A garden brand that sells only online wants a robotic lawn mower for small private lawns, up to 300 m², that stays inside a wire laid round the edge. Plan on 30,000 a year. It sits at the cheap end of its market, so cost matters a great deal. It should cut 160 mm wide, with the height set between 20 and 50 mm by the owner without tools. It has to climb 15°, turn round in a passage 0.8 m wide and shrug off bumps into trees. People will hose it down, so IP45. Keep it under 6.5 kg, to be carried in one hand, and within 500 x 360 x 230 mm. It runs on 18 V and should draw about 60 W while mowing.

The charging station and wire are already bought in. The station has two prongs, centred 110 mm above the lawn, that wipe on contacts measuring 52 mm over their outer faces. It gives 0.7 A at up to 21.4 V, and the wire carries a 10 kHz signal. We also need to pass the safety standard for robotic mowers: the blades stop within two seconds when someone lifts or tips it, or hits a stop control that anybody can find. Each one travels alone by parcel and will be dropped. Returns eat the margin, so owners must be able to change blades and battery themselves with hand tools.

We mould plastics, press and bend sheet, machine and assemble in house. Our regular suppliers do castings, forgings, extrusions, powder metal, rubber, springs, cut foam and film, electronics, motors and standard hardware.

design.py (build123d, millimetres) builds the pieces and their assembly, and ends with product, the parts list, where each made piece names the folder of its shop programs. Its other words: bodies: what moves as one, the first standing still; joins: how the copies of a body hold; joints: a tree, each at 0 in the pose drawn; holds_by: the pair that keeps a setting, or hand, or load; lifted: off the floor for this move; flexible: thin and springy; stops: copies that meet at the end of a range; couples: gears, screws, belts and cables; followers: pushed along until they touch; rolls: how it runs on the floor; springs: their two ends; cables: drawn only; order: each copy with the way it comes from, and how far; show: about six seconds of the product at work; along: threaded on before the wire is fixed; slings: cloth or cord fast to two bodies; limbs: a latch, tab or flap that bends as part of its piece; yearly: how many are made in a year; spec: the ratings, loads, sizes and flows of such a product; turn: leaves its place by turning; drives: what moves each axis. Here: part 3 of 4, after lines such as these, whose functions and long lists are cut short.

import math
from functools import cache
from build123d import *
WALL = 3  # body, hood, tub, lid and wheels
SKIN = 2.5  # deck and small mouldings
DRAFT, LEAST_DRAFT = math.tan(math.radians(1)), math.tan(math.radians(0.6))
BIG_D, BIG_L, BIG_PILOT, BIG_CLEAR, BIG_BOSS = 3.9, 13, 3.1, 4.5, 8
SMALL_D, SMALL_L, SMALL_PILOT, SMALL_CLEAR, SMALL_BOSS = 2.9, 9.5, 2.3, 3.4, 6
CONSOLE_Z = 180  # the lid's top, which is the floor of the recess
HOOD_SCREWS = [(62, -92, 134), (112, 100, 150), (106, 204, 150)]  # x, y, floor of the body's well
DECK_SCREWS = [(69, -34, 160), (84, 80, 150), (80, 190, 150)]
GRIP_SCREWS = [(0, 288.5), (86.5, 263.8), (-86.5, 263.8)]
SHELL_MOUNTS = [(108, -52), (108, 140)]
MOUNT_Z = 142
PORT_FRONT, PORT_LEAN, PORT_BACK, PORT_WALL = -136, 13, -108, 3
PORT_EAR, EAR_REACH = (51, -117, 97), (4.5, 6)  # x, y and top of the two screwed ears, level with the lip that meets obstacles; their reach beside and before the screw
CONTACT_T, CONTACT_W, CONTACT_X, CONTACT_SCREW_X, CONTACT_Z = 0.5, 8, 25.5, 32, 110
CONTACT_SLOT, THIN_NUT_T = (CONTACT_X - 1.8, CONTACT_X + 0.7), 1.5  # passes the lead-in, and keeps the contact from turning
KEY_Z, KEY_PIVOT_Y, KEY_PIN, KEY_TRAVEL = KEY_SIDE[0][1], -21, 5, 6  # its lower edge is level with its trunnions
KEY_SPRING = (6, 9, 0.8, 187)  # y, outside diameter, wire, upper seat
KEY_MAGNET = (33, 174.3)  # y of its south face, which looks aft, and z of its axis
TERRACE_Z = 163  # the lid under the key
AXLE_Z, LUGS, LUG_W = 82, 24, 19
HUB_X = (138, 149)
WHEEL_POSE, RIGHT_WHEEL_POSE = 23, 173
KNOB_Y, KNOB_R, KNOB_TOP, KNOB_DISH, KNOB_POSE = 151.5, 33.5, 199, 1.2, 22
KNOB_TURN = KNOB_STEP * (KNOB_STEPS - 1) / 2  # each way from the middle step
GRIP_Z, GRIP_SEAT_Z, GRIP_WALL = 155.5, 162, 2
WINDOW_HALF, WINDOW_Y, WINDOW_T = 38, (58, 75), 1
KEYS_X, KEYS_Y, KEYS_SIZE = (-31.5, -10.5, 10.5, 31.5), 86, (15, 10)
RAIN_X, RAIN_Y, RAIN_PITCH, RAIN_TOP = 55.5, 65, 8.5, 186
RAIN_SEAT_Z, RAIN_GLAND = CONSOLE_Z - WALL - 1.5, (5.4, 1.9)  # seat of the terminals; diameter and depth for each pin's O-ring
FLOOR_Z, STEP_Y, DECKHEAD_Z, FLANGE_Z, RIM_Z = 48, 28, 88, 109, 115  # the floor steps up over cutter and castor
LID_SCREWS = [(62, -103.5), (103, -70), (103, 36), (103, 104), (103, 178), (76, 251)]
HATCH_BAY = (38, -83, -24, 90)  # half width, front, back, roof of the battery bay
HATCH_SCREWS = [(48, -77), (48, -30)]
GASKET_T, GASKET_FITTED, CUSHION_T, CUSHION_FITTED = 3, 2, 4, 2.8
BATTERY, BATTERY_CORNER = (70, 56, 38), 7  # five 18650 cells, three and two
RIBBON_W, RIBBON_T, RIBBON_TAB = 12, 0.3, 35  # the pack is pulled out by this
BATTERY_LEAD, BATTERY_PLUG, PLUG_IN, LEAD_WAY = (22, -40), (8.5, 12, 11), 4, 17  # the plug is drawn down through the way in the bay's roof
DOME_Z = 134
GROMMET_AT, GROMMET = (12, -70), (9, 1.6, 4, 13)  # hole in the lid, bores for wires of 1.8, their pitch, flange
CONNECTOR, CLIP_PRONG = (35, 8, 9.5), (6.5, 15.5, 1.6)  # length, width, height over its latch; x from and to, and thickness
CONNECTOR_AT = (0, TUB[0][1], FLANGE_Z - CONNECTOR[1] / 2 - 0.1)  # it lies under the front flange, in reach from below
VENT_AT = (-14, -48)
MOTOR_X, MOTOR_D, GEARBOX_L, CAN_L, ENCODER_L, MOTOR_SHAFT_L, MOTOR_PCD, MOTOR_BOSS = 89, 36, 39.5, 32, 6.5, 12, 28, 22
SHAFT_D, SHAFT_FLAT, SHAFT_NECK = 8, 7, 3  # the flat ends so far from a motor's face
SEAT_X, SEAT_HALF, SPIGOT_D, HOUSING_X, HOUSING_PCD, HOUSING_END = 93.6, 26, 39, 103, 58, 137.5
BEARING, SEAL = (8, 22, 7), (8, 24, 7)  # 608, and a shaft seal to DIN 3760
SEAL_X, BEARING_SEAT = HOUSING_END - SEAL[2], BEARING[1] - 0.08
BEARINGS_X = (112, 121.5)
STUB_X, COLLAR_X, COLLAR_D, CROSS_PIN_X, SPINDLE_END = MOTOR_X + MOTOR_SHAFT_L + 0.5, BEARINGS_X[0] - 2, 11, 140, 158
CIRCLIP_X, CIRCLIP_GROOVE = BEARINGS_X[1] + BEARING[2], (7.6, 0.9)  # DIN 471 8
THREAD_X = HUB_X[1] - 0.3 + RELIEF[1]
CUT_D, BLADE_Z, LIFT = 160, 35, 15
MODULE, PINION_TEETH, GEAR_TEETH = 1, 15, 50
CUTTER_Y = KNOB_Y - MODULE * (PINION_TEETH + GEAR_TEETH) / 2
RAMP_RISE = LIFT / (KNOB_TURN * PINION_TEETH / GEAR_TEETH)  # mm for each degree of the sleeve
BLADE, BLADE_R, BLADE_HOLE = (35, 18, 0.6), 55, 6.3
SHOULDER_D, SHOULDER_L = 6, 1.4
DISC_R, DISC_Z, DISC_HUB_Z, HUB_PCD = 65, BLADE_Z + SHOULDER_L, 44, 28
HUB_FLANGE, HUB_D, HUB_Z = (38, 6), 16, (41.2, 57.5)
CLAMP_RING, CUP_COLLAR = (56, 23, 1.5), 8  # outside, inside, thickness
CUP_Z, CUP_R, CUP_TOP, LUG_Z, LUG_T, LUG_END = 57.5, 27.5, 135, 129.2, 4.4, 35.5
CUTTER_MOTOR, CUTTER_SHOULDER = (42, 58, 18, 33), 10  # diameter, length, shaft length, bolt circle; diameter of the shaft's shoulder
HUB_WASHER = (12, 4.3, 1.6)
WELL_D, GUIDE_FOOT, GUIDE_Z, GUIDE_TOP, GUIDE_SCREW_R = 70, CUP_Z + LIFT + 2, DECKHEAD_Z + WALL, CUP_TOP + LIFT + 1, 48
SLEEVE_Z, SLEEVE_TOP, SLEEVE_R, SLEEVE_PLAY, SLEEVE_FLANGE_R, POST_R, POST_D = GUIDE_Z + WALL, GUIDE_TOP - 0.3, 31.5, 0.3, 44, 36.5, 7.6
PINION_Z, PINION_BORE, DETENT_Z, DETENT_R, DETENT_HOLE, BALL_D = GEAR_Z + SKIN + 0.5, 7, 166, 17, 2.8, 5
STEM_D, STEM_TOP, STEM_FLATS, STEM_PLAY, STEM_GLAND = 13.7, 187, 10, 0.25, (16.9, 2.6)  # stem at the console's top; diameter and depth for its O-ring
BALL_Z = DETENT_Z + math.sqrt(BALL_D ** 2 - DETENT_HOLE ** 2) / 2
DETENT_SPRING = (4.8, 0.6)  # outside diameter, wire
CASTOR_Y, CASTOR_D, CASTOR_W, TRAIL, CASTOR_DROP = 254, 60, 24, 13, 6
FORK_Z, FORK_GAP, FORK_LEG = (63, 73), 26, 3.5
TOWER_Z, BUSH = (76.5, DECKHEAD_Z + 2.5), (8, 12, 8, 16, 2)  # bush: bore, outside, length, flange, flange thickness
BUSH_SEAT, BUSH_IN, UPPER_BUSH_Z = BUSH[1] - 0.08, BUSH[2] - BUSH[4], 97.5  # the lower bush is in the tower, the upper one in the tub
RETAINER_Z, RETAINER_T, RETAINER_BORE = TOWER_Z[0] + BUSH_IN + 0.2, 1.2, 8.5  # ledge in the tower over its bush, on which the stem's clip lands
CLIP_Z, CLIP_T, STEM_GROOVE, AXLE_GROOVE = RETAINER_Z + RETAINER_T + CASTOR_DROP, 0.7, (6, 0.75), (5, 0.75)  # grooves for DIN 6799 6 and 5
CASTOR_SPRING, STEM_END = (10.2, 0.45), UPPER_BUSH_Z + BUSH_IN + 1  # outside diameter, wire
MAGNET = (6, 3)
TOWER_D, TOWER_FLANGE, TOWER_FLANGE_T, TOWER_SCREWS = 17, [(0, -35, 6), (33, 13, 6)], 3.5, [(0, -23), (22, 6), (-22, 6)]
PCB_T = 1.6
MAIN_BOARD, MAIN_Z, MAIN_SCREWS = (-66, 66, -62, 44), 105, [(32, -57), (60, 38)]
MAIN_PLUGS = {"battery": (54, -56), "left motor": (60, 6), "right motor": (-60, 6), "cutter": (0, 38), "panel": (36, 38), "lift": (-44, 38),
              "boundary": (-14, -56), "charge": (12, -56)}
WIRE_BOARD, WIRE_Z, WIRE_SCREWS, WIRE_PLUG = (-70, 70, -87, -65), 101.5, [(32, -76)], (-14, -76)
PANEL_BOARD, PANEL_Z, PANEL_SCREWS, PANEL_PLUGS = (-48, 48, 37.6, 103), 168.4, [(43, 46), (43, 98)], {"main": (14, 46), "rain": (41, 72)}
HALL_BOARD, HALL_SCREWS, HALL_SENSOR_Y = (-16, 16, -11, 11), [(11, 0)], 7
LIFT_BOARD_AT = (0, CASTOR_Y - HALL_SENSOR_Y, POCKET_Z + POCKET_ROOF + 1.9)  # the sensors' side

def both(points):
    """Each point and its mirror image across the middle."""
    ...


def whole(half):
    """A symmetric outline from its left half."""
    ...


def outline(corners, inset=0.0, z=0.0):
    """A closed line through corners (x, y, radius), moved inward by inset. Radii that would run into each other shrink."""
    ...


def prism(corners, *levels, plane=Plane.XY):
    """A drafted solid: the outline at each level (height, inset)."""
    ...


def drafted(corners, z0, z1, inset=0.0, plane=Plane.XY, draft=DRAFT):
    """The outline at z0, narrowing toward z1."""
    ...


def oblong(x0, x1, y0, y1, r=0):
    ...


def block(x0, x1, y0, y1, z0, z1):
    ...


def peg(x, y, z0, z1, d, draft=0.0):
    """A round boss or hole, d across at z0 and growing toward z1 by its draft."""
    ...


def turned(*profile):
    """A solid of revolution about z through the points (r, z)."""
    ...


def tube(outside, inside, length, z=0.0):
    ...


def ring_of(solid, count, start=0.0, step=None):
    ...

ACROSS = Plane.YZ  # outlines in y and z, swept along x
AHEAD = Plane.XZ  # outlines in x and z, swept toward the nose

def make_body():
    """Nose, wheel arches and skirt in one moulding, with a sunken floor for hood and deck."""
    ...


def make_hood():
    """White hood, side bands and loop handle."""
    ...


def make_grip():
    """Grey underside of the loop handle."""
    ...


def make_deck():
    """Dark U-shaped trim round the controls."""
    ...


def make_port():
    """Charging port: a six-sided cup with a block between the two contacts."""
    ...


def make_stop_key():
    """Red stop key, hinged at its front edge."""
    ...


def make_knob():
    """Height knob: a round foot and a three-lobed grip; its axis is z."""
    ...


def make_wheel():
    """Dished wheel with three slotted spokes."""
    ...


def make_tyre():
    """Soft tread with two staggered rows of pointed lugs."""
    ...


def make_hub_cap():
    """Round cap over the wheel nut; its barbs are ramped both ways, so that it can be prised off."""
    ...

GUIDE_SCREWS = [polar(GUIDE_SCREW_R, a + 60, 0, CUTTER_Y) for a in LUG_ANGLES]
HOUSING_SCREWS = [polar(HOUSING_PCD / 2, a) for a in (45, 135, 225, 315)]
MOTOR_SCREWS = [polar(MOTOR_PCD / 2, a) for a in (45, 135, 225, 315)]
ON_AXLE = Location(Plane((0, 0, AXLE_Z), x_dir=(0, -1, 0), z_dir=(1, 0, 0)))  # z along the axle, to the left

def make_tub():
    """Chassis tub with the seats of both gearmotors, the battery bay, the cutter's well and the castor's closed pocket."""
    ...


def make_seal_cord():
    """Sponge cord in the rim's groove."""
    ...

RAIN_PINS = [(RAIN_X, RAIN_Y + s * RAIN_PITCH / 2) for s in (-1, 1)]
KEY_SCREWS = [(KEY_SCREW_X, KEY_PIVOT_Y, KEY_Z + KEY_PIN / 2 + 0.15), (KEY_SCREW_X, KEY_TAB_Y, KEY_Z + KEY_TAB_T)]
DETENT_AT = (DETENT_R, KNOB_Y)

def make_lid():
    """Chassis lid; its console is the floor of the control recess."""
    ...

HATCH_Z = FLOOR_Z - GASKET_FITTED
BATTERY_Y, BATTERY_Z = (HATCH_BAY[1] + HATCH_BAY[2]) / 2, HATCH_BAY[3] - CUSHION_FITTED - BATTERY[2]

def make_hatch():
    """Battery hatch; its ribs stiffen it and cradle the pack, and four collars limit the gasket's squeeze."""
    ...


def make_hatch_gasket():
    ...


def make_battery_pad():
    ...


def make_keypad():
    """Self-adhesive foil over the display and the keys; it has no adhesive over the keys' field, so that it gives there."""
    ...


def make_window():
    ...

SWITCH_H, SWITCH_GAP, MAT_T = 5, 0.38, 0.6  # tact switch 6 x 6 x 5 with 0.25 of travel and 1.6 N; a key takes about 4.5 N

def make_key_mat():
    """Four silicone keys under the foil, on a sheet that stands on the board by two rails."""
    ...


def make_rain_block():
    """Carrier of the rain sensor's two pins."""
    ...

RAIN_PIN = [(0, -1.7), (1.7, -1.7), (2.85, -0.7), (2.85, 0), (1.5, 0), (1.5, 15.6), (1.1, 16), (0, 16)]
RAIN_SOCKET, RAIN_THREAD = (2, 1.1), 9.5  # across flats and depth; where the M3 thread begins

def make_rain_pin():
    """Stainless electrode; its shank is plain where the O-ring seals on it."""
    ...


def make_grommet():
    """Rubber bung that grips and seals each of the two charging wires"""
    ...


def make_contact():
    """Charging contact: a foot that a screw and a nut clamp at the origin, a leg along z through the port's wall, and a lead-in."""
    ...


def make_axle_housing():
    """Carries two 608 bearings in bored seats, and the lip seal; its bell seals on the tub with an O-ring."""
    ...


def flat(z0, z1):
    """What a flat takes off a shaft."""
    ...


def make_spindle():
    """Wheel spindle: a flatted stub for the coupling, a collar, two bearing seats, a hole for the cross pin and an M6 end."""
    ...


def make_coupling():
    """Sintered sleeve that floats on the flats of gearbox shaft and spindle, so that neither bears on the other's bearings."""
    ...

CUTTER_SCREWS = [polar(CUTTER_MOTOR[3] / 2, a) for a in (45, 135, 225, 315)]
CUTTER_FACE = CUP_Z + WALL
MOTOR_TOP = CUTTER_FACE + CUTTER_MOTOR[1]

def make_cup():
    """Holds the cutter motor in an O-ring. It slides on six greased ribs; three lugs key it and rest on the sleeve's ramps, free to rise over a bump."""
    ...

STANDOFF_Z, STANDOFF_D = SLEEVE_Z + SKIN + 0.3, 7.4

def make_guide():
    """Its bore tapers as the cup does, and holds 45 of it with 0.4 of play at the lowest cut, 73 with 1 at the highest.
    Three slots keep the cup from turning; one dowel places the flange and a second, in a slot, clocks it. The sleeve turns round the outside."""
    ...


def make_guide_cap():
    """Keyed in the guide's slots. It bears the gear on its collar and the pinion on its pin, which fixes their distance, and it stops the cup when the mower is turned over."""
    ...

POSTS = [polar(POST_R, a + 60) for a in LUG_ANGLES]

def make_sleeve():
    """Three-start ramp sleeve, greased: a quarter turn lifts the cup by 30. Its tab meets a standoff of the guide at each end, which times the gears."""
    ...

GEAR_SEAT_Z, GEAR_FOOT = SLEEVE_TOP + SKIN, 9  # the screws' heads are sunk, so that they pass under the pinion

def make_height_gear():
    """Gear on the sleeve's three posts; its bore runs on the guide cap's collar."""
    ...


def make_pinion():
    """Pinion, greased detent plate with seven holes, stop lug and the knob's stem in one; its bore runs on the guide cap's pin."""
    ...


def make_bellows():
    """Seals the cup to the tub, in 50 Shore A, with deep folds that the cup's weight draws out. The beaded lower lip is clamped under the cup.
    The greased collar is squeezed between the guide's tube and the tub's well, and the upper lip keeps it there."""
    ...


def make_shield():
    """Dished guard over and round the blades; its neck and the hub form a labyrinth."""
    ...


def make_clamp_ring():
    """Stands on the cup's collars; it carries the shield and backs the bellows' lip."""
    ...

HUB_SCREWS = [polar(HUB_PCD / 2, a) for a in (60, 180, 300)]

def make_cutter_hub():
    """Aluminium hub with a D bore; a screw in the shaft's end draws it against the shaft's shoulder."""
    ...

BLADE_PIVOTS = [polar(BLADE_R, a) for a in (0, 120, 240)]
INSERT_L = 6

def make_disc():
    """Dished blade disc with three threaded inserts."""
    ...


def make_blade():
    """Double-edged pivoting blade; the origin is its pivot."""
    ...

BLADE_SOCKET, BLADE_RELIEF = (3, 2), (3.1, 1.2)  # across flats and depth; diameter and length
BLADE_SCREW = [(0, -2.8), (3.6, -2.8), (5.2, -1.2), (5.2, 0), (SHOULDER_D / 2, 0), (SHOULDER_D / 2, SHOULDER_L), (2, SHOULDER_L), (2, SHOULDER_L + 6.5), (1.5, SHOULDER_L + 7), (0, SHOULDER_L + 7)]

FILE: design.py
@cache
def make_blade_screw():
    """M4 shoulder screw that stays tight while its blade swings."""
    with BuildPart() as screw:
        add(turned(*BLADE_SCREW))
        add(tube(SHOULDER_D, *BLADE_RELIEF, SHOULDER_L), mode=Mode.SUBTRACT)
        with BuildSketch(Plane.XY.offset(BLADE_SCREW[0][1])):
            RegularPolygon(BLADE_SOCKET[0] / 2, 6, major_radius=False)
        extrude(amount=BLADE_SOCKET[1], mode=Mode.SUBTRACT)
    return screw.part


# ---------------------------------------------------------------- castor (z is the swivel's axis)
CASTOR_AXLE = Plane((0, TRAIL, CASTOR_D / 2), x_dir=(0, 1, 0), z_dir=(1, 0, 0))
AXLE_D = 6
FORK_OUT = FORK_GAP / 2 + FORK_LEG + 0.2  # the faces that the axle's head and clip lie on


FORK_TOP = FORK_Z[0] + WALL
FORK_SIDE = [(TRAIL - 9, CASTOR_D / 2 - 8, 7), (TRAIL + 9, CASTOR_D / 2 - 8, 7), (17, FORK_TOP, 0), (-13, FORK_TOP, 0)]  # y, z, radius


@cache
def make_fork():
    """Castor fork; the stem's knurl is pressed into its boss."""
    gap = prism(whole([(FORK_GAP / 2 + 0.1, 10), (FORK_GAP / 2 - 0.5, FORK_Z[0], 2)]), (-40, 0), (40, 0), plane=AHEAD)
    gusset = prism([(6, FORK_TOP - 1), (15, FORK_TOP - 1), (15, FORK_TOP + 1), (6, FORK_Z[1] - 1)], (-2, 0), (2, 0), plane=Plane.XZ) & drafted(oblong(0, 20, -1.2, 1.2), FORK_TOP - 1, FORK_Z[1])
    with BuildPart() as fork:
        add(prism(FORK_SIDE, (-30, 0), (30, 0), plane=ACROSS))
        add(prism(whole([(FORK_OUT - 0.28, 10), (FORK_OUT + 0.33, FORK_TOP + 1)]), (-40, 0), (40, 0), plane=AHEAD), mode=Mode.INTERSECT)
        add(gap, mode=Mode.SUBTRACT)
        add([peg(0, 0, FORK_Z[1], FORK_Z[0] + 1, 14, DRAFT), *ring_of(gusset, 2)])
        add([peg(0, 0, FORK_Z[0] - 1, FORK_Z[1], SHAFT_D), peg(0, 0, -30, 30, AXLE_D + 0.1).moved(CASTOR_AXLE.location)], mode=Mode.SUBTRACT)
    return fork.part


@cache
def make_castor_wheel():
    """Crowned wheel with a central web; its axis is z."""
    r, w, hub = CASTOR_D / 2, CASTOR_W / 2, FORK_GAP / 2 - 0.6
    with BuildPart() as wheel:
        with BuildSketch(Plane.XZ):
            with BuildLine():
                ThreePointArc((r - 1.5, -w), (r, 0), (r - 1.5, w))
                Polyline((r - 1.5, w), (r - 3.2, w), (r - 3.4, 1.2), (6.1, 1.2), (5.9, hub), (AXLE_D / 2 + 0.25, hub), (AXLE_D / 2 + 0.12, 0),
                         (AXLE_D / 2 + 0.25, -hub), (5.9, -hub), (6.1, -1.2), (r - 3.4, -1.2), (r - 3.2, -w), (r - 1.5, -w))
            make_face()
        revolve(axis=Axis.Z)
    return wheel.part


@cache
def make_castor_tower():
    """Carries the stem's lower bush and is screwed under the tub, so that the castor comes off from outside. Its spigot is open on one side for the clip, and a ledge under the clip keeps the castor in."""
    low, flange = TOWER_Z[0], DECKHEAD_Z - TOWER_FLANGE_T
    gusset = prism([(7, low + 1), (9, low + 1), (17, flange), (7, flange)], (-2, 0), (2, 0), plane=Plane.XZ) & drafted(oblong(0, 20, -1.3, 1.3), flange, low)
    with BuildPart() as tower:
        add(drafted(whole(TOWER_FLANGE), DECKHEAD_Z, flange))
        add([peg(0, 0, DECKHEAD_Z, z, TOWER_D, -LEAST_DRAFT) for z in TOWER_Z])
        add([gusset.rotate(Axis.Z, math.degrees(math.atan2(y, x))) for x, y in TOWER_SCREWS])
        add([peg(0, 0, low, RETAINER_Z, BUSH_SEAT), peg(0, 0, RETAINER_Z, RETAINER_Z + RETAINER_T, RETAINER_BORE), peg(0, 0, RETAINER_Z + RETAINER_T, TOWER_Z[1], BUSH[1] + 0.8, LEAST_DRAFT),
             block(-TOWER_D, 0, -BUSH[1] / 2 - 0.3, BUSH[1] / 2 + 0.3, DECKHEAD_Z, TOWER_Z[1])], mode=Mode.SUBTRACT)
        with Locations((0, 0, DECKHEAD_Z)), Locations(*TOWER_SCREWS):
            Hole(BIG_CLEAR / 2)
    return tower.part


STEM_PROFILE = [(0, FORK_Z[0] + 0.5), (3.4, FORK_Z[0] + 0.5), (4.04, FORK_Z[0] + 1.5), (4.04, FORK_Z[1]), (6, FORK_Z[1]), (6, TOWER_Z[0] - BUSH[4]), (3.94, TOWER_Z[0] - BUSH[4]),
                (3.94, STEM_END - 0.5), (3.5, STEM_END), (0, STEM_END)]


@cache
def make_castor_stem():
    """Knurled stem with a collar; its spring pushes it down in its bushes when the tail is lifted."""
    with BuildPart() as stem:
        add(turned(*STEM_PROFILE))
        add(tube(SHAFT_D + 1, *STEM_GROOVE, CLIP_Z), mode=Mode.SUBTRACT)
    return stem.part


AXLE_GRIP = 2 * FORK_OUT + 0.2
AXLE_PROFILE = [(0, -2), (4.4, -2), (5, -1.4), (5, 0), (AXLE_D / 2, 0), (AXLE_D / 2, AXLE_GRIP + 2.2), (AXLE_D / 2 - 0.5, AXLE_GRIP + 2.7), (0, AXLE_GRIP + 2.7)]


@cache
def make_castor_axle():
    with BuildPart() as axle:
        add(turned(*AXLE_PROFILE))
        add(tube(AXLE_D + 1, *AXLE_GROOVE, AXLE_GRIP), mode=Mode.SUBTRACT)
    return axle.part


# ---------------------------------------------------------------- boards and springs
def board(extent, screws):
    with BuildPart() as pcb:
        with BuildSketch():
            add(Face(outline(oblong(*extent, 2))))
            with Locations(*both(screws)):
                Circle(1.6, mode=Mode.SUBTRACT)
        extrude(amount=PCB_T)
    return pcb.part


def make_main_board():
    return board(MAIN_BOARD, MAIN_SCREWS)


def make_wire_board():
    return board(WIRE_BOARD, WIRE_SCREWS)


def make_panel_board():
    return board(PANEL_BOARD, PANEL_SCREWS)


@cache
def make_hall_board():
    return board(HALL_BOARD, HALL_SCREWS)


DETENT_SEAT = BALL_Z + math.sqrt(BALL_D ** 2 - (DETENT_SPRING[0] - 2 * DETENT_SPRING[1]) ** 2) / 2


def make_key_spring():
    _, outside, wire, seat = KEY_SPRING
    return tube(outside, outside - 2 * wire, seat - TERRACE_Z)


def make_detent_spring():
    outside, wire = DETENT_SPRING
    return tube(outside, outside - 2 * wire, CONSOLE_Z - WALL - DETENT_SEAT)


CASTOR_SEATS = (CLIP_Z + CLIP_T, UPPER_BUSH_Z - BUSH[4])


def make_castor_spring():
    outside, wire = CASTOR_SPRING
    return tube(outside, outside - 2 * wire, CASTOR_SEATS[1] - CASTOR_SEATS[0])


# ---------------------------------------------------------------- bought parts
@cache
def screw(d, length, head, high, point=0.0):
    """A pan or button head screw with a recess; the shank points to -z."""
    tip = [(d / 10, -length), (d / 2, 0.8 * d - length)] if point else [(0.385 * d, -length), (d / 2, 0.12 * d - length)]
    with BuildPart() as part:
        add(turned((0, -length), *tip, (d / 2, 0), (head / 2, 0), (head / 2, 0.45 * high), (0.3 * head, high), (0, high)))
        with BuildSketch(Plane.XY.offset(high)):
            RegularPolygon(0.33 * d, 6, major_radius=False)
        extrude(amount=-0.55 * high, mode=Mode.SUBTRACT)
    return part.part


def nut(d, flats, high, collar=0.0):
    with BuildPart() as part:
        with BuildSketch():
            RegularPolygon(flats / 2, 6, major_radius=False)
        extrude(amount=high)
        if collar:
            add(peg(0, 0, high, high + collar, flats - 0.6, -0.35))
        Hole(d / 2)
    return part.part


def e_clip(groove, outside, thickness):
    with BuildPart() as clip:
        with BuildSketch():
            Circle(outside / 2)
            Circle(groove / 2, mode=Mode.SUBTRACT)
            Polygon((0, -0.42 * groove), (outside, -0.45 * groove), (outside, 0.45 * groove), (0, 0.42 * groove), align=None, mode=Mode.SUBTRACT)
        extrude(amount=thickness)
    return clip.part


def make_circlip():
    with BuildPart() as clip:
        with BuildSketch():
            with Locations((-0.3, 0)):
                Circle(5)
            with Locations((5.2, 1.7), (5.2, -1.7)):
                Circle(1.4)
                Circle(0.6, mode=Mode.SUBTRACT)
            Circle(3.8, mode=Mode.SUBTRACT)
            Rectangle(8, 0.8, align=(Align.MIN, Align.CENTER), mode=Mode.SUBTRACT)
        extrude(amount=0.8)
    return clip.part


def make_spring_pin():
    with BuildPart() as pin:
        add(tube(3, 1.8, 20, -10))
        Box(2, 0.3, 20, align=(Align.MIN, Align.CENTER, Align.CENTER), mode=Mode.SUBTRACT)
    return pin.part


def o_ring(bore, cord):
    return Solid.make_torus((bore + cord) / 2, cord / 2)


def make_lip_seal():
    lip, r, width = SEAL[0] / 2, SEAL[1] / 2, SEAL[2]
    return turned((r - 0.5, 0), (r, 0.7), (r, width - 0.7), (r - 0.5, width), (r - 1.7, width), (r - 2, 2), (lip + 2.1, 2), (lip + 2.1, 5.3), (lip + 2.5, 6.2), (lip + 1.6, 6.6), (lip, 5), (lip + 1.4, 2), (lip + 1.5, 0))


def make_bush():
    bore, outside, length, flange, thick = BUSH
    with BuildPart() as bush:
        with Locations((0, 0, thick - length)):
            Cylinder(outside / 2, length, align=(Align.CENTER, Align.CENTER, Align.MIN))
        Cylinder(flange / 2, thick, align=(Align.CENTER, Align.CENTER, Align.MIN))
        Cylinder(bore / 2, 3 * length, mode=Mode.SUBTRACT)
        rims = bush.edges().filter_by(GeomType.CIRCLE).group_by(Axis.Z)
        chamfer(rims[0] + rims[-1], 0.4)
    return bush.part


def make_connector():
    """The two mated halves of the charging lead's connector, with their latch"""
    length, width, height = CONNECTOR
    with BuildPart() as connector:
        Box(length, width, height - 1.5, align=(Align.CENTER, Align.CENTER, Align.MIN))
        fillet(connector.edges().filter_by(Axis.X), 0.3)
        Box(12, 4, height, align=(Align.CENTER, Align.CENTER, Align.MIN))
    return connector.part


TAG_T, TAG_L = 0.5, 9


def make_ring_terminal():
    with BuildPart() as tag:
        with BuildSketch():
            Circle(2.8)
            Rectangle(TAG_L, 2.6, align=(Align.MIN, Align.CENTER))
            Circle(1.6, mode=Mode.SUBTRACT)
        extrude(amount=TAG_T)
        add(Solid.make_cylinder(1.2, 4, Plane((TAG_L - 4, 0, 1.3), z_dir=(1, 0, 0))))
    return tag.part


def flatted_shaft(inside, length, neck=SHAFT_D, tapped_depth=0):
    end = [(2, length), (2, length - tapped_depth), (0, length - tapped_depth)] if tapped_depth else [(0, length)]
    with BuildPart() as shaft:
        add(turned((0, 0), (SHAFT_D / 2, 0), (SHAFT_D / 2, length - 0.4), (SHAFT_D / 2 - 0.4, length), *end))
        add(peg(0, 0, -inside, SHAFT_NECK, neck))
        add(flat(SHAFT_NECK, length), mode=Mode.SUBTRACT)
    return shaft.part


def make_gearbox():
    """Three planetary stages, 100 : 1; its face is z = 0."""
    with BuildPart() as box:
        Cylinder(MOTOR_D / 2, GEARBOX_L, align=(Align.CENTER, Align.CENTER, Align.MAX))
        chamfer(box.edges().filter_by(GeomType.CIRCLE), 0.4)
        add([tube(MOTOR_D + 1, MOTOR_D - 0.8, 0.5, z) for z in (-8, 2 - GEARBOX_L)], mode=Mode.SUBTRACT)
        add(peg(0, 0, 0, 2.5, MOTOR_BOSS))
        add([peg(0, 0, -7, 3, SHAFT_D + 0.2), *(peg(x, y, -7, 0, 3) for x, y in MOTOR_SCREWS)], mode=Mode.SUBTRACT)
    return box.part


def make_wheel_motor():
    """Brushed motor with its Hall encoder and lead outlet."""
    end = -GEARBOX_L - CAN_L
    with BuildPart() as motor:
        add(peg(0, 0, end, -GEARBOX_L, MOTOR_D - 0.2))
        fillet(motor.edges().group_by(Axis.Z)[0], 1)
        add([peg(0, 0, end - ENCODER_L, end, 0.9 * MOTOR_D), block(14, 18, -5, 5, end - ENCODER_L + 0.5, end - 0.5).rotate(Axis.Z, 225)])
    return motor.part


def make_cutter_motor():
    """Brushless motor with two sealed bearings and Hall sensors; its face is z = 0."""
    d, length, _, _ = CUTTER_MOTOR
    with BuildPart() as motor:
        Cylinder(d / 2, length, align=(Align.CENTER, Align.CENTER, Align.MAX))
        chamfer(motor.edges().filter_by(GeomType.CIRCLE), 0.8)
        add([tube(d + 1, d - 0.8, 0.6, z) for z in (-8, 12 - length)], mode=Mode.SUBTRACT)
        add(peg(0, 0, 0, 2, MOTOR_BOSS))
        add([peg(0, 0, -20, 3, CUTTER_SHOULDER + 0.2), *(peg(x, y, -6, 0, 3) for x, y in CUTTER_SCREWS)], mode=Mode.SUBTRACT)
    return motor.part


def make_battery():
    with BuildPart() as pack:
        Box(*BATTERY, align=(Align.CENTER, Align.CENTER, Align.MIN))
        fillet(pack.edges().filter_by(Axis.X), BATTERY_CORNER)
        with Locations((BATTERY_LEAD[0], BATTERY_LEAD[1] - BATTERY_Y, BATTERY[2])):
            Box(*BATTERY_PLUG[:2], 2 * PLUG_IN, mode=Mode.SUBTRACT)  # socket
    return pack.part


def make_ribbon():
    """Pull ribbon, stuck to the pack's front; its free end is folded under the pack."""
    y, r = -BATTERY[1] / 2 - RIBBON_T / 2, BATTERY_CORNER + RIBBON_T / 2
    with BuildPart() as ribbon:
        with BuildSketch(ACROSS):
            with BuildLine():
                stuck = Line((y, BATTERY[2] - BATTERY_CORNER), (y, BATTERY_CORNER))
                corner = JernArc(stuck @ 1, stuck % 1, r, 86)
                PolarLine(corner @ 1, RIBBON_TAB, direction=corner % 1)
            trace(line_width=RIBBON_T)
        extrude(amount=RIBBON_W / 2, both=True)
    return ribbon.part


# ---------------------------------------------------------------- assembly
def down(x, y, z):
    """The place of a screw that points down from its seat."""
    return Location((x, y, z))


def up(x, y, z):
    return Location((x, y, z), (180, 0, 0))


AXLES = [ON_AXLE, Rot(0, 0, 180) * ON_AXLE]
WHEELS = [AXLES[0] * Rot(0, 0, WHEEL_POSE), AXLES[1] * Rot(0, 0, RIGHT_WHEEL_POSE)]
MOTORS = [AXLES[0] * Pos(0, 0, MOTOR_X), AXLES[1] * Pos(0, 0, MOTOR_X) * Rot(0, 0, 90)]
CUTTER, KNOB, CASTOR = Pos(0, CUTTER_Y, 0), Pos(0, KNOB_Y, 0), Pos(0, CASTOR_Y, 0)
BLADES = [CUTTER * Rot(0, 0, a) * Pos(BLADE_R, 0, BLADE_Z) for a in (0, 120, 240)]
CONTACTS = [Location(Plane((s * CONTACT_SCREW_X, PORT_BACK + THIN_NUT_T + CONTACT_T, CONTACT_Z), x_dir=(s, 0, 0), z_dir=(0, -1, 0))) for s in (1, -1)]
BEHIND_CONTACTS = [Location(Plane(at.position, x_dir=(0, 0, -1), z_dir=(0, 1, 0))) for at in CONTACTS]
UNDER_RAIN_PINS = [Location(Plane((x, y, RAIN_SEAT_Z), x_dir=(0, y - RAIN_Y, 0), z_dir=(0, 0, -1))) for x, y in RAIN_PINS]
RING_Z = CUP_Z - SKIN - CLAMP_RING[2]
WASHER_T = 1

if __name__ == "__main__":
    big, small = screw(BIG_D, BIG_L, 7.4, 3.2, True), screw(SMALL_D, SMALL_L, 5.5, 2.4, True)
    long, m3, m3_long, m4 = screw(BIG_D, 16, 7.4, 3.2, True), screw(3, 10, 5.6, 2.4), screw(3, 12, 5.6, 2.4), screw(4, 8, 7.6, 2.2)
    inner_ring, outer_ring, washer = tube(12.5, BEARING[0], BEARING[2]), tube(BEARING[1], 13.1, BEARING[2]), tube(12, 4.3, WASHER_T)
    thin_nut, magnet, m3_nut, tag, bush = nut(3, 5.5, THIN_NUT_T), peg(0, 0, 0, MAGNET[1], MAGNET[0]), nut(3, 5.5, 2.4, 1.6), make_ring_terminal(), make_bush()
    gearbox, wheel_motor, wheel_shaft, circlip, lip_seal = make_gearbox(), make_wheel_motor(), flatted_shaft(7, MOTOR_SHAFT_L), make_circlip(), make_lip_seal()
    cross_pin, wheel_washer, wheel_nut, axle_ring, insert = make_spring_pin(), tube(12, 6.4, 1.6), nut(6, 10, 5.2, 1.8), o_ring(SPIGOT_D, 2), tube(5, 4, INSERT_L, -INSERT_L)
    assembly = Compound(children=[
        Location() * make_tub(),  # Tub-1
        Location() * make_lid(),  # Lid-1
        Location() * make_seal_cord(),  # Seal cord-1
        Location() * make_body(),  # Body-1
        Location() * make_hood(),  # Hood-1
        Location() * make_grip(),  # Handle grip-1
        Location() * make_deck(),  # Deck-1
        Location() * make_port(),  # Charging port-1
        *[at * make_contact() for at in CONTACTS],  # Charging contact
        *[at * Pos(0, 0, TAG_T) * m3 for at in BEHIND_CONTACTS],  # Contact screw
        *[at * Pos(0, 0, CONTACT_T) * thin_nut for at in CONTACTS],  # Thin nut
        *[at * tag for at in BEHIND_CONTACTS + UNDER_RAIN_PINS],  # Ring terminal
        *[at * Pos(0, 0, CONTACT_T + THIN_NUT_T + SKIN) * m3_nut for at in CONTACTS],  # Terminal nut
        *[at * Pos(0, 0, TAG_T) * m3_nut for at in UNDER_RAIN_PINS],  # Terminal nut
        Location() * make_rain_block(),  # Rain block-1
        *[up(x, y, RAIN_TOP) * make_rain_pin() for x, y in RAIN_PINS],  # Rain pin
        *[Pos(x, y, CONSOLE_Z - RAIN_GLAND[1] / 2) * o_ring(3, 1.5) for x, y in RAIN_PINS],  # Rain O-ring
        Pos(0, 0, CONSOLE_Z) * make_keypad(),  # Keypad foil-1
        Pos(0, 0, CONSOLE_Z - WINDOW_T) * make_window(),  # Display window-1
        Location() * make_key_mat(),  # Key mat-1
        Location() * make_stop_key(),  # Stop key-1
        Pos(0, KEY_SPRING[0], TERRACE_Z) * make_key_spring(),  # Key spring-1
        Pos(0, *KEY_MAGNET) * Rot(90, 0, 0) * magnet,  # Magnet-1
        Pos(*GROMMET_AT, DOME_Z) * make_grommet(),  # Grommet-1
        Pos(*VENT_AT, DOME_Z) * peg(0, 0, 0, 0.3, 12),  # Vent membrane-1
        Location() * make_hatch(),  # Battery hatch-1
        Pos(0, 0, HATCH_Z - (GASKET_T - GASKET_FITTED) / 2) * make_hatch_gasket(),  # Hatch gasket-1
        Pos(0, BATTERY_Y, BATTERY_Z) * make_battery(),  # Battery-1
        Pos(0, BATTERY_Y, BATTERY_Z) * make_ribbon(),  # Battery ribbon-1
        Pos(*BATTERY_LEAD, BATTERY_Z + BATTERY[2] - PLUG_IN) * Box(*BATTERY_PLUG, align=(Align.CENTER, Align.CENTER, Align.MIN)),  # Battery plug-1
        Pos(*CONNECTOR_AT) * Rot(90, 0, 0) * make_connector(),  # Charge connector-1
        Pos(0, BATTERY_Y, HATCH_BAY[3] - CUSHION_T) * make_battery_pad(),  # Battery pad-1
        Pos(0, 0, MAIN_Z) * make_main_board(),  # Main board-1
        Pos(0, 0, WIRE_Z) * make_wire_board(),  # Boundary board-1
        Pos(0, 0, PANEL_Z) * make_panel_board(),  # Panel board-1
        Pos(*LIFT_BOARD_AT) * Pos(0, 0, PCB_T) * Rot(0, 180, 0) * make_hall_board(),  # Hall board-1
        *[at * gearbox for at in MOTORS],  # Wheel gearbox
        *[at * wheel_motor for at in MOTORS],  # Wheel motor
        *[at * Pos(0, 0, MOTOR_X) * wheel_shaft for at in WHEELS],  # Gearbox shaft
        *[at * make_spindle() for at in WHEELS],  # Wheel spindle
        *[at * make_coupling() for at in WHEELS],  # Coupling sleeve
        *[at * make_axle_housing() for at in AXLES],  # Axle housing
        *[at * Pos(0, 0, SEAT_X + 0.775) * axle_ring for at in AXLES],  # Axle O-ring
        *[at * Pos(0, 0, x) * inner_ring for at in AXLES for x in BEARINGS_X],  # Bearing inner ring
        *[at * Pos(0, 0, x) * outer_ring for at in AXLES for x in BEARINGS_X],  # Bearing outer ring
        *[at * Pos(0, 0, CIRCLIP_X + 0.05) * circlip for at in WHEELS],  # Circlip
        *[at * Pos(0, 0, SEAL_X) * lip_seal for at in AXLES],  # Lip seal
        *[at * Pos(0, 0, CROSS_PIN_X) * Rot(90, 0, 0) * cross_pin for at in WHEELS],  # Cross pin
        *[at * make_wheel() for at in WHEELS],  # Wheel
        *[at * make_tyre() for at in WHEELS],  # Tyre
        *[at * Pos(0, 0, HUB_X[1]) * wheel_washer for at in WHEELS],  # Wheel washer
        *[at * Pos(0, 0, HUB_X[1] + 1.6) * wheel_nut for at in WHEELS],  # Wheel nut
        *[at * make_hub_cap() for at in WHEELS],  # Hub cap
        CUTTER * make_bellows(),  # Bellows-1
        CUTTER * make_guide(),  # Cup guide-1
        CUTTER * make_guide_cap(),  # Guide cap-1
        CUTTER * make_sleeve(),  # Ramp sleeve-1
        CUTTER * make_height_gear(),  # Height gear-1
        CUTTER * make_cup(),  # Motor cup-1
        CUTTER * up(0, 0, CUTTER_FACE) * make_cutter_motor(),  # Cutter motor-1
        CUTTER * Pos(0, 0, CUTTER_FACE + 2) * o_ring(CUTTER_MOTOR[0] - 1, 4),  # Motor O-ring-1
        CUTTER * up(0, 0, CUTTER_FACE) * flatted_shaft(20, CUTTER_MOTOR[2], CUTTER_SHOULDER, 10),  # Cutter shaft-1
        CUTTER * make_shield(),  # Blade shield-1
        CUTTER * Pos(0, 0, RING_Z) * make_clamp_ring(),  # Clamp ring-1

        CUTTER * make_cutter_hub(),  # Cutter hub-1
        CUTTER * up(0, 0, HUB_Z[0]) * tube(*HUB_WASHER),  # Hub washer-1
        CUTTER * make_disc(),  # Blade disc-1
        *[CUTTER * up(x, y, DISC_HUB_Z - SKIN) * m4 for x, y in HUB_SCREWS],  # Disc screw
        CUTTER * up(0, 0, HUB_Z[0] - HUB_WASHER[2]) * m4,  # Disc screw-4
        *[CUTTER * up(x, y, DISC_Z) * insert for x, y in BLADE_PIVOTS],  # Disc insert
        *[at * make_blade() for at in BLADES],  # Blade
        *[at * make_blade_screw() for at in BLADES],  # Blade screw
        KNOB * Rot(0, 0, KNOB_POSE) * make_knob(),  # Height knob-1
        KNOB * make_pinion(),  # Knob pinion-1
        KNOB * Pos(0, 0, CONSOLE_Z - 1.5) * o_ring(STEM_D - 0.2, 2),  # Knob O-ring-1
        KNOB * Pos(0, 0, STEM_TOP - 0.575) * o_ring(3, 1.5),  # Stem O-ring-1
        Pos(*DETENT_AT, BALL_Z) * Solid.make_sphere(BALL_D / 2),  # Detent ball-1
        Pos(*DETENT_AT, DETENT_SEAT) * make_detent_spring(),  # Detent spring-1
        CASTOR * make_castor_tower(),  # Castor tower-1
        CASTOR * up(0, 0, TOWER_Z[0]) * bush,  # Castor bush-1
        CASTOR * up(0, 0, UPPER_BUSH_Z) * bush,  # Castor bush-2
        CASTOR * make_fork(),  # Castor fork-1
        CASTOR * make_castor_stem(),  # Castor stem-1
        CASTOR * Pos(0, 0, CLIP_Z) * e_clip(6, 12, CLIP_T),  # Stem clip-1
        CASTOR * Pos(0, 0, CASTOR_SEATS[0]) * make_castor_spring(),  # Castor spring-1
        CASTOR * Pos(0, 0, STEM_END) * magnet,  # Magnet-2
        CASTOR * CASTOR_AXLE.location * make_castor_wheel(),  # Castor wheel-1
        CASTOR * CASTOR_AXLE.location * Pos(0, 0, -FORK_OUT) * make_castor_axle(),  # Castor axle-1
        CASTOR * CASTOR_AXLE.location * Pos(0, 0, AXLE_GRIP - FORK_OUT) * e_clip(5, 11, CLIP_T),  # Axle clip-1
        *[at * Pos(x, y, SEAT_X) * m3 for at in AXLES for x, y in MOTOR_SCREWS],  # Motor screw
        *[CUTTER * up(x, y, RING_Z) * m3_long for x, y in CUTTER_SCREWS],  # Cutter screw
        *[down(x, y, STANDOFF_Z) * washer for x, y in GUIDE_SCREWS],  # Large washer
        *[down(*at) * washer for at in both(KEY_SCREWS)],  # Large washer
        *[down(x, y, STANDOFF_Z + WASHER_T) * long for x, y in GUIDE_SCREWS],  # Guide screw
        *[at * Pos(x, y, HOUSING_X + WALL) * big for at in AXLES for x, y in HOUSING_SCREWS],  # Case screw
        *[down(x, y, RIM_Z + WALL) * big for x, y in both(LID_SCREWS)],  # Case screw
        *[up(x, y, HATCH_Z - WALL) * big for x, y in both(HATCH_SCREWS)],  # Case screw
        *[up(x, y, z - WALL) * big for x, y, z in both(HOOD_SCREWS + DECK_SCREWS)],  # Case screw
        *[up(x, y, MOUNT_Z - WALL) * big for x, y in both(SHELL_MOUNTS)],  # Case screw
        *[CASTOR * up(x, y, DECKHEAD_Z - TOWER_FLANGE_T) * big for x, y in TOWER_SCREWS],  # Case screw
        *[CUTTER * down(x, y, GEAR_SEAT_Z) * small for x, y in POSTS],  # Small screw
        KNOB * up(0, 0, STEM_TOP - SKIN) * small,  # Small screw-4
        *[down(x, y, MAIN_Z + PCB_T) * small for x, y in both(MAIN_SCREWS)],  # Small screw
        *[down(x, y, WIRE_Z + PCB_T) * small for x, y in both(WIRE_SCREWS)],  # Small screw
        *[Pos(*LIFT_BOARD_AT) * down(x, y, PCB_T) * small for x, y in both(HALL_SCREWS)],  # Small screw
        *[up(x, y, PANEL_Z) * small for x, y in both(PANEL_SCREWS)],  # Small screw
        *[down(x, y, z + WASHER_T) * small for x, y, z in both(KEY_SCREWS)],  # Small screw
        *[up(x, y, GRIP_SEAT_Z - GRIP_WALL) * small for x, y in GRIP_SCREWS],  # Small screw
        *[up(x, y, z - WALL) * small for x, y, z in both([PORT_EAR])],  # Small screw
    ])


def copies(name, first, last=None):
    return [f"{name}-{i}" for i in range(first, (last or first) + 1)]


def made(name, material, finish, **more):
    return {name: {"folder": name.lower().replace(" ", "_"), "material": material, "finish": finish, **more}}


def put(names, way=None, travel=30, **more):
    return {"put": [names] if isinstance(names, str) else names, **({"from": way, "travel": travel} if way else {}), **more}


def tapped(d, pitch, points, z0, z1, male=False):
    return [{"male": male, "d": d, "pitch": pitch, "from": [x, y, z0], "to": [x, y, z1]} for x, y in points]


def radial(place, axis):
    """A direction of a placed piece, in the mower's frame."""
    return [round(v, 5) for v in (place * Pos(axis)).position - place.position]


def cable(d, finish, *points):
    return {"d": d, "finish": finish + " rubber", "through": [[p[2] if len(p) > 2 else "frame", list(p[0]), list(p[1])] for p in points]}


UP, DOWN, LEFT, RIGHT, FORE, AFT = [0, 0, 1], [0, 0, -1], [1, 0, 0], [-1, 0, 0], [0, -1, 0], [0, 1, 0]
SIDES = [("left", 1, LEFT, RIGHT), ("right", 2, RIGHT, LEFT)]
BLACK, DARK, WHITE = "#2c2c2e plastic", "#4a4a4c plastic", "white plastic"
GEARMOTOR = "planetary gear motor 36 mm, 18 V 12 W, 100:1, 40 rpm, 1.5 N m, Hall encoder"
CHARGE_WIRES, CONNECTOR_Y = [(1, "red"), (-1, "black")], CONNECTOR_AT[1] - CONNECTOR[1] / 2
CHARGE_LOOPS = {1: [((22, -104, 73), RIGHT), ((-15, CONNECTOR_Y, 73), RIGHT), ((-25, CONNECTOR_Y, 83), UP), ((-25, CONNECTOR_Y, 96), UP)],
                -1: [((-42, -103, 73), RIGHT), ((-52, -101, 83), UP), ((-52, -99, 94), UP), ((-42, CONNECTOR_Y, 104), LEFT)]}
PACK = "lithium-ion battery pack 18 V 2.0 Ah, five 18650 cells, with protection board, thermistor, fuse, pull ribbon and 3-pole socket and plug"
BRUSHLESS = "brushless motor 42 x 58, 18 V 40 W, 3000 rpm, Hall sensors, shaft 10 stepped to 8"


def plug(name, dx=0.0):
    """The last two points of a lead that comes down into a plug of the main board."""
    x, y = MAIN_PLUGS[name]
    return ((x + dx, y, MAIN_Z + 11), DOWN), ((x + dx, y, MAIN_Z + PCB_T + 0.5), DOWN)


def drive_steps(side, n, out, inward):
    rings = lambda k: [f"Bearing outer ring-{k}", f"Bearing inner ring-{k}"]
    return [put([f"Wheel gearbox-{n}", f"Wheel motor-{n}", f"Gearbox shaft-{n}"], path=[[17 * inward[0], 0, 0], [0, 0, 60]]),
            put(copies("Motor screw", 4 * n - 3, 4 * n), out, 20), put(f"Coupling sleeve-{n}", out), put(f"Axle O-ring-{n}", out),
            # The inner bearing is pressed onto the bare spindle; for the second press a tube backs the outer bearing through the seal's seat
            {"group": f"{side} spindle", "steps": [put(f"Wheel spindle-{n}"), put(rings(2 * n - 1), out, 50)]},
            {"group": f"{side} axle", "steps": [put(f"Axle housing-{n}"), put(rings(2 * n), out), put(f"@{side} spindle", inward, 70),
                                                put(f"Circlip-{n}", out, 35), put(f"Lip seal-{n}", out, 35), put(f"Cross pin-{n}", radial(WHEELS[n - 1], (0, 1, 0)), 18)]},
            put(f"@{side} axle", out), put(copies("Case screw", 4 * n - 3, 4 * n), out, 40)]


def contact_steps(side, n):
    """Tag and contact are clamped on their screw, and go into the port from behind."""
    stack = [put(f"{name}-{n}", FORE, 15) for name in ("Ring terminal", "Charging contact", "Thin nut")]
    return [{"group": f"{side} contact", "steps": [put(f"Contact screw-{n}"), *stack]}, put(f"@{side} contact", AFT)]


def wheel_steps(side, n, out, _):
    return [{"group": f"{side} tyred wheel", "steps": [put(f"Wheel-{n}"), put(f"Tyre-{n}", out, 45)]}, put(f"@{side} tyred wheel", out, 50),
            put(f"Wheel washer-{n}", out, 15), put(f"Wheel nut-{n}", out, 15), put(f"Hub cap-{n}", out, 20)]


product = {
    "name": "Robotic lawn mower",
    "yearly": 30000,
    "pieces": {
        **made("Tub", "PC-ABS V0", BLACK), **made("Lid", "ASA", DARK), **made("Body", "ASA", BLACK), **made("Hood", "ASA", WHITE), **made("Handle grip", "ASA", "#9a9ea3 plastic"),
        **made("Deck", "ASA", DARK), **made("Charging port", "PC-ABS V0", "#232325 plastic"), **made("Charging contact", "phosphor bronze", "nickel"), **made("Rain block", "ASA", BLACK),
        **made("Keypad foil", "PET", "clear"), **made("Display window", "PC", "#3a3d40 plastic"), **made("Key mat", "silicone", "#6a6a6c rubber"), **made("Stop key", "ASA", "#e02434 plastic"),
        **made("Rain pin", "stainless steel 304", "stainless steel", threads=tapped(3, 0.5, [(0, 0)], RAIN_THREAD, RAIN_PIN[-1][1], True)), **made("Grommet", "rubber EPDM", "black rubber"),
        **made("Key spring", "stainless steel 304", "stainless steel"), **made("Detent spring", "stainless steel 304", "stainless steel"), **made("Castor spring", "stainless steel 304", "stainless steel"),
        **made("Battery hatch", "PA6-GF30 V0", BLACK), **made("Hatch gasket", "foam", "black foam"), **made("Battery pad", "foam", "black foam"),
        **made("Main board", "FR4", "green"), **made("Boundary board", "FR4", "green"), **made("Panel board", "FR4", "green"), **made("Hall board", "FR4", "green"),
        **made("Wheel spindle", "stainless steel 303", "stainless steel", threads=tapped(6, 1, [(0, 0)], THREAD_X, SPINDLE_END, True)), **made("Coupling sleeve", "sintered steel", "steel"),
        **made("Axle housing", "PA6-GF30", BLACK), **made("Wheel", "PP-GF30", BLACK), **made("Tyre", "TPE", "#28282a rubber"), **made("Hub cap", "PP", BLACK),
        **made("Bellows", "rubber EPDM", "black rubber"), **made("Cup guide", "PP-GF30", BLACK), **made("Ramp sleeve", "acetal (POM)", "#e8e4d8 plastic"), **made("Height gear", "acetal (POM)", BLACK),
        **made("Guide cap", "PA6-GF30", BLACK), **made("Clamp ring", "galvanised steel DX51D", "zinc steel"),
        **made("Motor cup", "PBT-GF30", BLACK), **made("Blade shield", "PP", BLACK), **made("Cutter hub", "aluminium 6061-T6", "aluminium"), **made("Blade disc", "PA6-GF30", BLACK),
        **made("Blade", "stainless steel 420", "stainless steel"), **made("Blade screw", "stainless steel 304", "stainless steel", threads=tapped(4, 0.7, [(0, 0)], SHOULDER_L + BLADE_RELIEF[1], SHOULDER_L + 7, True)),
        **made("Height knob", "ASA", WHITE), **made("Knob pinion", "acetal (POM)", "#e8e4d8 plastic"),
        **made("Castor tower", "PA6-GF30", BLACK), **made("Castor fork", "PA6-GF30", BLACK), **made("Castor wheel", "PP", BLACK), **made("Castor stem", "stainless steel 304", "stainless steel"), **made("Castor axle", "stainless steel 304", "stainless steel"),
        "Wheel gearbox": {"bought": GEARMOTOR, "material": "steel and zinc", "finish": "steel", "grams": 200, "threads": tapped(3, 0.5, MOTOR_SCREWS, 0, -7)},
        "Wheel motor": {"bought": GEARMOTOR, "material": "zinc steel", "finish": "grey zinc steel", "grams": 190},
        "Gearbox shaft": {"bought": GEARMOTOR, "material": "steel C45", "finish": "steel", "grams": 8},
        "Cutter motor": {"bought": BRUSHLESS, "material": "steel and aluminium", "finish": "aluminium", "grams": 435, "threads": tapped(3, 0.5, CUTTER_SCREWS, 0, -6)},
        "Cutter shaft": {"bought": BRUSHLESS, "material": "steel C45", "finish": "steel", "grams": 18, "threads": tapped(4, 0.7, [(0, 0)], CUTTER_MOTOR[2], CUTTER_MOTOR[2] - 10)},
        "Battery": {"bought": PACK, "material": "cells", "finish": "blue plastic", "grams": 350},
        "Battery ribbon": {"bought": PACK, "material": "PET", "finish": BLACK, "grams": 0.3},
        "Battery plug": {"bought": PACK, "material": "PA6", "finish": WHITE, "grams": 2},  # it stays on the battery lead when the pack is changed
        "Charge connector": {"bought": "sealed 2-pole inline connector, 3 A, mated pair", "material": "PBT-GF30", "finish": WHITE, "grams": 3},
        "Seal cord": {"bought": "EPDM sponge cord 4 mm", "material": "rubber EPDM", "finish": "light grey rubber", "grams": 8},
        "Bearing inner ring": {"bought": "BEARING 608"}, "Bearing outer ring": {"bought": "BEARING 608"},  # 608-2RS
        "Lip seal": {"bought": "rotary shaft seal 8 x 24 x 7, type A, nbr", "material": "rubber NBR", "finish": "black rubber", "grams": 4},
        "Axle O-ring": {"bought": "ORING 39x2"}, "Knob O-ring": {"bought": "ORING 13.5x2"}, "Stem O-ring": {"bought": "ORING 3x1.5"},
        "Motor O-ring": {"bought": "ORING 41x4"}, "Rain O-ring": {"bought": "ORING 3x1.5"},
        "Circlip": {"bought": "shaft circlip DIN 471 8 x 0.8, groove 7.6 x 0.9", "material": "spring steel", "finish": "blackened steel", "grams": 0.2, "flexible": True},
        "Cross pin": {"bought": "slotted spring pin ISO 8752 3 x 20", "material": "stainless spring steel 301", "finish": "stainless steel", "grams": 0.7},
        "Castor bush": {"bought": "dry-running flanged plastic bush 8 x 12 x 8, flange 16 x 2", "material": "acetal (POM)", "finish": "#e8e4d8 plastic", "grams": 1},
        "Vent membrane": {"bought": "self-adhesive vent membrane 12 mm, on a polyester carrier", "material": "PET", "finish": WHITE, "grams": 0.1},
        "Ring terminal": {"bought": "bare ring terminal 0.5 mm2, M3", "material": "copper", "finish": "tin", "grams": 0.3},
        "Magnet": {"bought": "MAGNET 6x3"},  # grade N42, south pole toward its sensors
        "Detent ball": {"bought": "BALL 5"}, "Stem clip": {"bought": "DIN6799 6", "finish": "stainless steel"}, "Axle clip": {"bought": "DIN6799 5", "finish": "stainless steel"},
        "Wheel washer": {"bought": "ISO7089 M6"}, "Wheel nut": {"bought": "ISO7040 M6"}, "Terminal nut": {"bought": "ISO10511 M3", "finish": "stainless steel"}, "Thin nut": {"bought": "ISO4035 M3", "finish": "stainless steel"},
        "Hub washer": {"bought": "thick washer DIN 7349 M4, 4.3 x 12 x 1.6", "material": "stainless steel 304", "finish": "stainless steel", "grams": 1.2},
        "Large washer": {"bought": "large washer ISO 7093 M4, 4.3 x 12 x 1", "material": "stainless steel 304", "finish": "stainless steel", "grams": 0.8},
        # Motor screws, cutter screws, disc screws and blade screws carry a thread-locking patch
        "Contact screw": {"bought": "ISO7045 M3x10", "finish": "stainless steel"}, "Motor screw": {"bought": "ISO7045 M3x10", "finish": "stainless steel"}, "Cutter screw": {"bought": "ISO7045 M3x12", "finish": "stainless steel"},
        "Disc screw": {"bought": "ISO7380 M4x8", "finish": "stainless steel"}, "Disc insert": {"bought": "INSERT M4x6"},
        "Case screw": {"bought": "TAPPING 3.9x13", "finish": "black zinc steel"}, "Guide screw": {"bought": "TAPPING 3.9x16"}, "Small screw": {"bought": "TAPPING 2.9x9.5"},
    },
    "bodies": {
        "frame": ["Tub-1"],
        **{f"{side} wheel": [f"{name}-{n}" for name in ("Wheel", "Tyre", "Hub cap", "Wheel spindle", "Gearbox shaft", "Coupling sleeve", "Circlip", "Cross pin", "Wheel washer", "Wheel nut")]
           + copies("Bearing inner ring", 2 * n - 1, 2 * n) for side, n, _, _ in SIDES},
        "cup": ["Motor cup-1", "Motor O-ring-1", "Cutter motor-1", "Blade shield-1", "Clamp ring-1", *copies("Cutter screw", 1, 4)],
        "cutter": ["Cutter shaft-1", "Cutter hub-1", "Hub washer-1", "Blade disc-1", *copies("Disc screw", 1, 4), *copies("Disc insert", 1, 3), *copies("Blade screw", 1, 3)],
        **{f"blade {n}": [f"Blade-{n}"] for n in (1, 2, 3)},
        "sleeve": ["Ramp sleeve-1", "Height gear-1", *copies("Small screw", 1, 3)],
        "knob": ["Height knob-1", "Knob pinion-1", "Stem O-ring-1", "Small screw-4"],
        "ball": ["Detent ball-1"],
        "key": ["Stop key-1", "Magnet-1"],
        "fork": ["Castor fork-1", "Castor stem-1", "Stem clip-1", "Magnet-2", "Castor axle-1", "Axle clip-1"],
        "castor wheel": ["Castor wheel-1"],
    },
    "joins": [
        *([f"Bearing outer ring-{k}", f"Axle housing-{(k + 1) // 2}", "press"] for k in (1, 2, 3, 4)),
        *([f"Bearing inner ring-{k}", f"Wheel spindle-{(k + 1) // 2}", "press"] for k in (1, 2, 3, 4)),  # a push fit between shoulder and circlip
        *([f"{a}-{n}", f"{b}-{n}", how] for n in (1, 2) for a, b, how in (("Lip seal", "Axle housing", "press"), ("Cross pin", "Wheel spindle", "press"), ("Circlip", "Wheel spindle", "snap"),
                                                                          ("Tyre", "Wheel", "overmould"), ("Hub cap", "Wheel", "snap"))),
        *([f"Disc insert-{n}", "Blade disc-1", "press"] for n in (1, 2, 3)),  # knurled and set in hot
        ["Castor bush-1", "Castor tower-1", "press"], ["Castor bush-2", "Tub-1", "press"], ["Castor stem-1", "Castor fork-1", "press"],
        ["Stem clip-1", "Castor stem-1", "snap"], ["Axle clip-1", "Castor axle-1", "snap"], ["Grommet-1", "Lid-1", "snap"],
        ["Magnet-1", "Stop key-1", "glue"], ["Magnet-2", "Castor stem-1", "glue"], ["Keypad foil-1", "Lid-1", "glue"], ["Keypad foil-1", "Display window-1", "glue"], ["Display window-1", "Lid-1", "glue"],
        ["Vent membrane-1", "Lid-1", "glue"], ["Battery pad-1", "Tub-1", "glue"], ["Battery ribbon-1", "Battery-1", "glue"],
        ["Charge connector-1", "Tub-1", "snap"],
    ],
    "joints": [
        *({"name": f"{side} wheel", "type": "hinge", "on": "frame", "moves": f"{side} wheel", "at": [out[0] * BEARINGS_X[1], 0, AXLE_Z], "axis": LEFT} for side, _, out, _ in SIDES),
        {"name": "knob", "type": "hinge", "on": "frame", "moves": "knob", "at": [0, KNOB_Y, CONSOLE_Z], "axis": UP, "range": [-KNOB_TURN, KNOB_TURN], "holds_by": ["Detent ball-1", "Knob pinion-1"]},
        {"name": "detent", "type": "slide", "on": "frame", "moves": "ball", "at": [*DETENT_AT, BALL_Z], "axis": UP, "range": [0, 0.6]},
        {"name": "sleeve", "type": "hinge", "on": "frame", "moves": "sleeve", "at": [0, CUTTER_Y, SLEEVE_Z], "axis": UP, "range": [-LIFT / RAMP_RISE, LIFT / RAMP_RISE]},
        {"name": "height", "type": "slide", "on": "frame", "moves": "cup", "at": [0, CUTTER_Y, LUG_Z], "axis": UP, "range": [-LIFT, LIFT]},
        {"name": "cutter", "type": "hinge", "on": "cup", "moves": "cutter", "at": [0, CUTTER_Y, CUTTER_FACE], "axis": UP},
        *({"name": f"blade {n + 1}", "type": "hinge", "on": "cutter", "moves": f"blade {n + 1}", "at": list(at.position), "axis": UP} for n, at in enumerate(BLADES)),
        {"name": "stop key", "type": "hinge", "on": "frame", "moves": "key", "at": [0, KEY_PIVOT_Y, KEY_Z], "axis": RIGHT, "range": [0, KEY_TRAVEL]},
        {"name": "castor", "type": "turn-slide", "on": "frame", "moves": "fork", "at": [0, CASTOR_Y, TOWER_Z[0]], "axis": UP, "range": {"slide": [-CASTOR_DROP, 0], "turn": [-180, 180]}, "lifted": True,
         "holds_by": "load"},  # the tail's weight keeps it up against its spring; it turns without end
        {"name": "castor wheel", "type": "hinge", "on": "fork", "moves": "castor wheel", "at": [0, CASTOR_Y + TRAIL, CASTOR_D / 2], "axis": LEFT},
    ],
    "stops": [
        {"joint": "knob", "at": KNOB_TURN, "between": ["Knob pinion-1", "Lid-1"]}, {"joint": "knob", "at": -KNOB_TURN, "between": ["Knob pinion-1", "Lid-1"]},
        {"joint": "stop key", "at": 0, "between": ["Stop key-1", "Large washer-6"]}, {"joint": "stop key", "at": KEY_TRAVEL, "between": ["Stop key-1", "Lid-1"]},
        {"joint": "castor.slide", "at": 0, "between": ["Castor stem-1", "Castor bush-1"]}, {"joint": "castor.slide", "at": -CASTOR_DROP, "between": ["Stem clip-1", "Castor tower-1"]},
    ],
    "couples": [{"follows": "sleeve", "drive": "knob", "ratio": -PINION_TEETH / GEAR_TEETH, "between": ["Height gear-1", "Knob pinion-1"]}],
    "followers": [{"joint": "height", "between": ["Motor cup-1", "Ramp sleeve-1"], "toward": -1}, {"joint": "detent", "between": ["Detent ball-1", "Knob pinion-1"], "toward": -1}],
    "springs": [{"copy": "Key spring-1", "from": ["frame", [0, KEY_SPRING[0], TERRACE_Z]], "to": ["key", [0, KEY_SPRING[0], KEY_SPRING[3]]]},
                {"copy": "Detent spring-1", "from": ["ball", [*DETENT_AT, DETENT_SEAT]], "to": ["frame", [*DETENT_AT, CONSOLE_Z - WALL]]},
                {"copy": "Castor spring-1", "from": ["fork", [0, CASTOR_Y, CASTOR_SEATS[0]]], "to": ["frame", [0, CASTOR_Y, CASTOR_SEATS[1]]]}],
    "limbs": [{"name": f"key {n + 1}", "of": "Key mat-1", "box": [[x - 8.5, KEYS_Y - 5.5, PANEL_Z + PCB_T + SWITCH_H], [x + 8.5, KEYS_Y + 5.5, CONSOLE_Z + 1]],
               "at": [x, KEYS_Y - 5.5, CONSOLE_Z - WALL], "axis": RIGHT, "range": [0, 6.5]} for n, x in enumerate(KEYS_X)],
    "slings": [["Bellows-1", "frame", "cup"]],
    "rolls": {"along": FORE, "wheels": [["left wheel", "Tyre-1"], ["right wheel", "Tyre-2"], ["castor wheel", "Castor wheel-1"]]},
    "drives": [*({"joint": f"{side} wheel", "by": [f"Wheel gearbox-{n}", f"Gearbox shaft-{n}"], "rated": 1.5, "peak": 2.5, "speed": 240} for side, n, _, _ in SIDES),
               {"joint": "cutter", "by": ["Cutter motor-1", "Cutter shaft-1"], "rated": 0.125, "peak": 0.15, "speed": 18000}],
    # Battery rail: 18 V (21 V full), 7 A fuse, from the pack by the battery lead.
    # Charge rail: 0.7 A up to 21.4 V from the station's charger by the two contacts, through two diodes and a switch.
    # 5 V rail: 0.1 A, from a regulator on the main board that either rail feeds. The power key or the station starts it, and the panel holds it on; off, the pack gives 0.02 mA.
    # Wheel motors (0.7 A, 1.5 A peak) and their encoders: one H-bridge each on the main board, by the two motor leads.
    # Cutter motor (2.5 A, limited to 3 A) and its Hall sensors: three-phase bridge with gate drivers behind its own supply switch, by the cutter lead.
    # Stop key: two Hall channels on the panel board, by the panel lead; either one, or any broken core, trips a latch that opens the drives' supply switches.
    # Lift sensor: two Hall channels, by the lift lead. Boundary coils: amplifiers on the boundary board. Keys, display and rain pins: panel board, by the panel lead.
    # Each grey or black lead of 3 or 4 mm holds all the cores of its plug, pin for pin
    "cables": [
        *(cable(d, colour, ((BATTERY_LEAD[0], BATTERY_LEAD[1] + dy, BATTERY_Z + BATTERY[2] - PLUG_IN + BATTERY_PLUG[2]), UP), ((15, -40 + dy, 101), RIGHT), ((-16, -41 + dy, 100), RIGHT),
                ((-27 + dy, -30, 100), AFT), ((-16, -19 - dy, 100), LEFT), ((56, -19 - dy, 100), LEFT), ((74 - dy, -36, 103), (0, -1, 0.5)),
                ((75 - dy, -47, 116), (0, -0.3, 1)), ((65 - dy, -53 + dy, 126.5), RIGHT), *plug("battery", -1.6 * dy))
          for d, colour, dy in ((2.2, "red", 2.5), (2.2, "black", 0), (1.2, "white", -2.5))),
        *(cable(3, "black", ((s * 14.2, 12.7, AXLE_Z + 12.7), (0, 1, 0.8)), ((s * 25, 22, 100), (s, 0, 0)), ((s * 62, 22, 100), (s, 0, 0)), ((s * 73, 21, 111), UP), ((s * 73, 21, 116), UP),
                ((s * 66.5, 13.5, 127), (-s * 0.65, -0.75, 0)), *plug(f"{side} motor")) for side, s in (("left", 1), ("right", -1))),
        # The cutter's lead makes one loose turn over the motor, which takes up the cup's travel
        cable(4, "black", ((15, CUTTER_Y, MOTOR_TOP), (0, 1, 0.6), "cup"), ((0, CUTTER_Y + 16, MOTOR_TOP + 5), RIGHT, "cup"), ((-17, CUTTER_Y, MOTOR_TOP + 6), FORE, "cup"),
              ((-4, CUTTER_Y - 15, MOTOR_TOP + 10), (1, 0, 0.6), "cup"), ((7, CUTTER_Y - 4, GUIDE_TOP), (0, 0.3, 1)), ((-12, CUTTER_Y, 171), RIGHT), ((-34, CUTTER_Y - 3, 170), RIGHT),
              ((-48, CUTTER_Y - 8, 157), (0, -0.3, -1)), ((-50, 96, 143), (0.1, -1, -0.3)), ((-35, 70, 137), (1, -1, -0.2)), ((-9, 47, 131), (1, -0.9, -0.6)), *plug("cutter")),
        cable(4, "light grey", ((*PANEL_PLUGS["main"], PANEL_Z - 0.5), DOWN), ((*PANEL_PLUGS["main"], PANEL_Z - 11), DOWN), ((24, 56, 143), (0.7, 0.7, -0.2)),
              ((45, 86, 132), (0.3, 1, -0.4)), ((60, 104, 122), (1, 0, -0.3)), ((73, 86, 119), FORE), ((62, 62, 125), (-0.7, -0.7, 0.2)), ((45, 46, 127), (-0.7, -0.7, 0)), *plug("panel")),
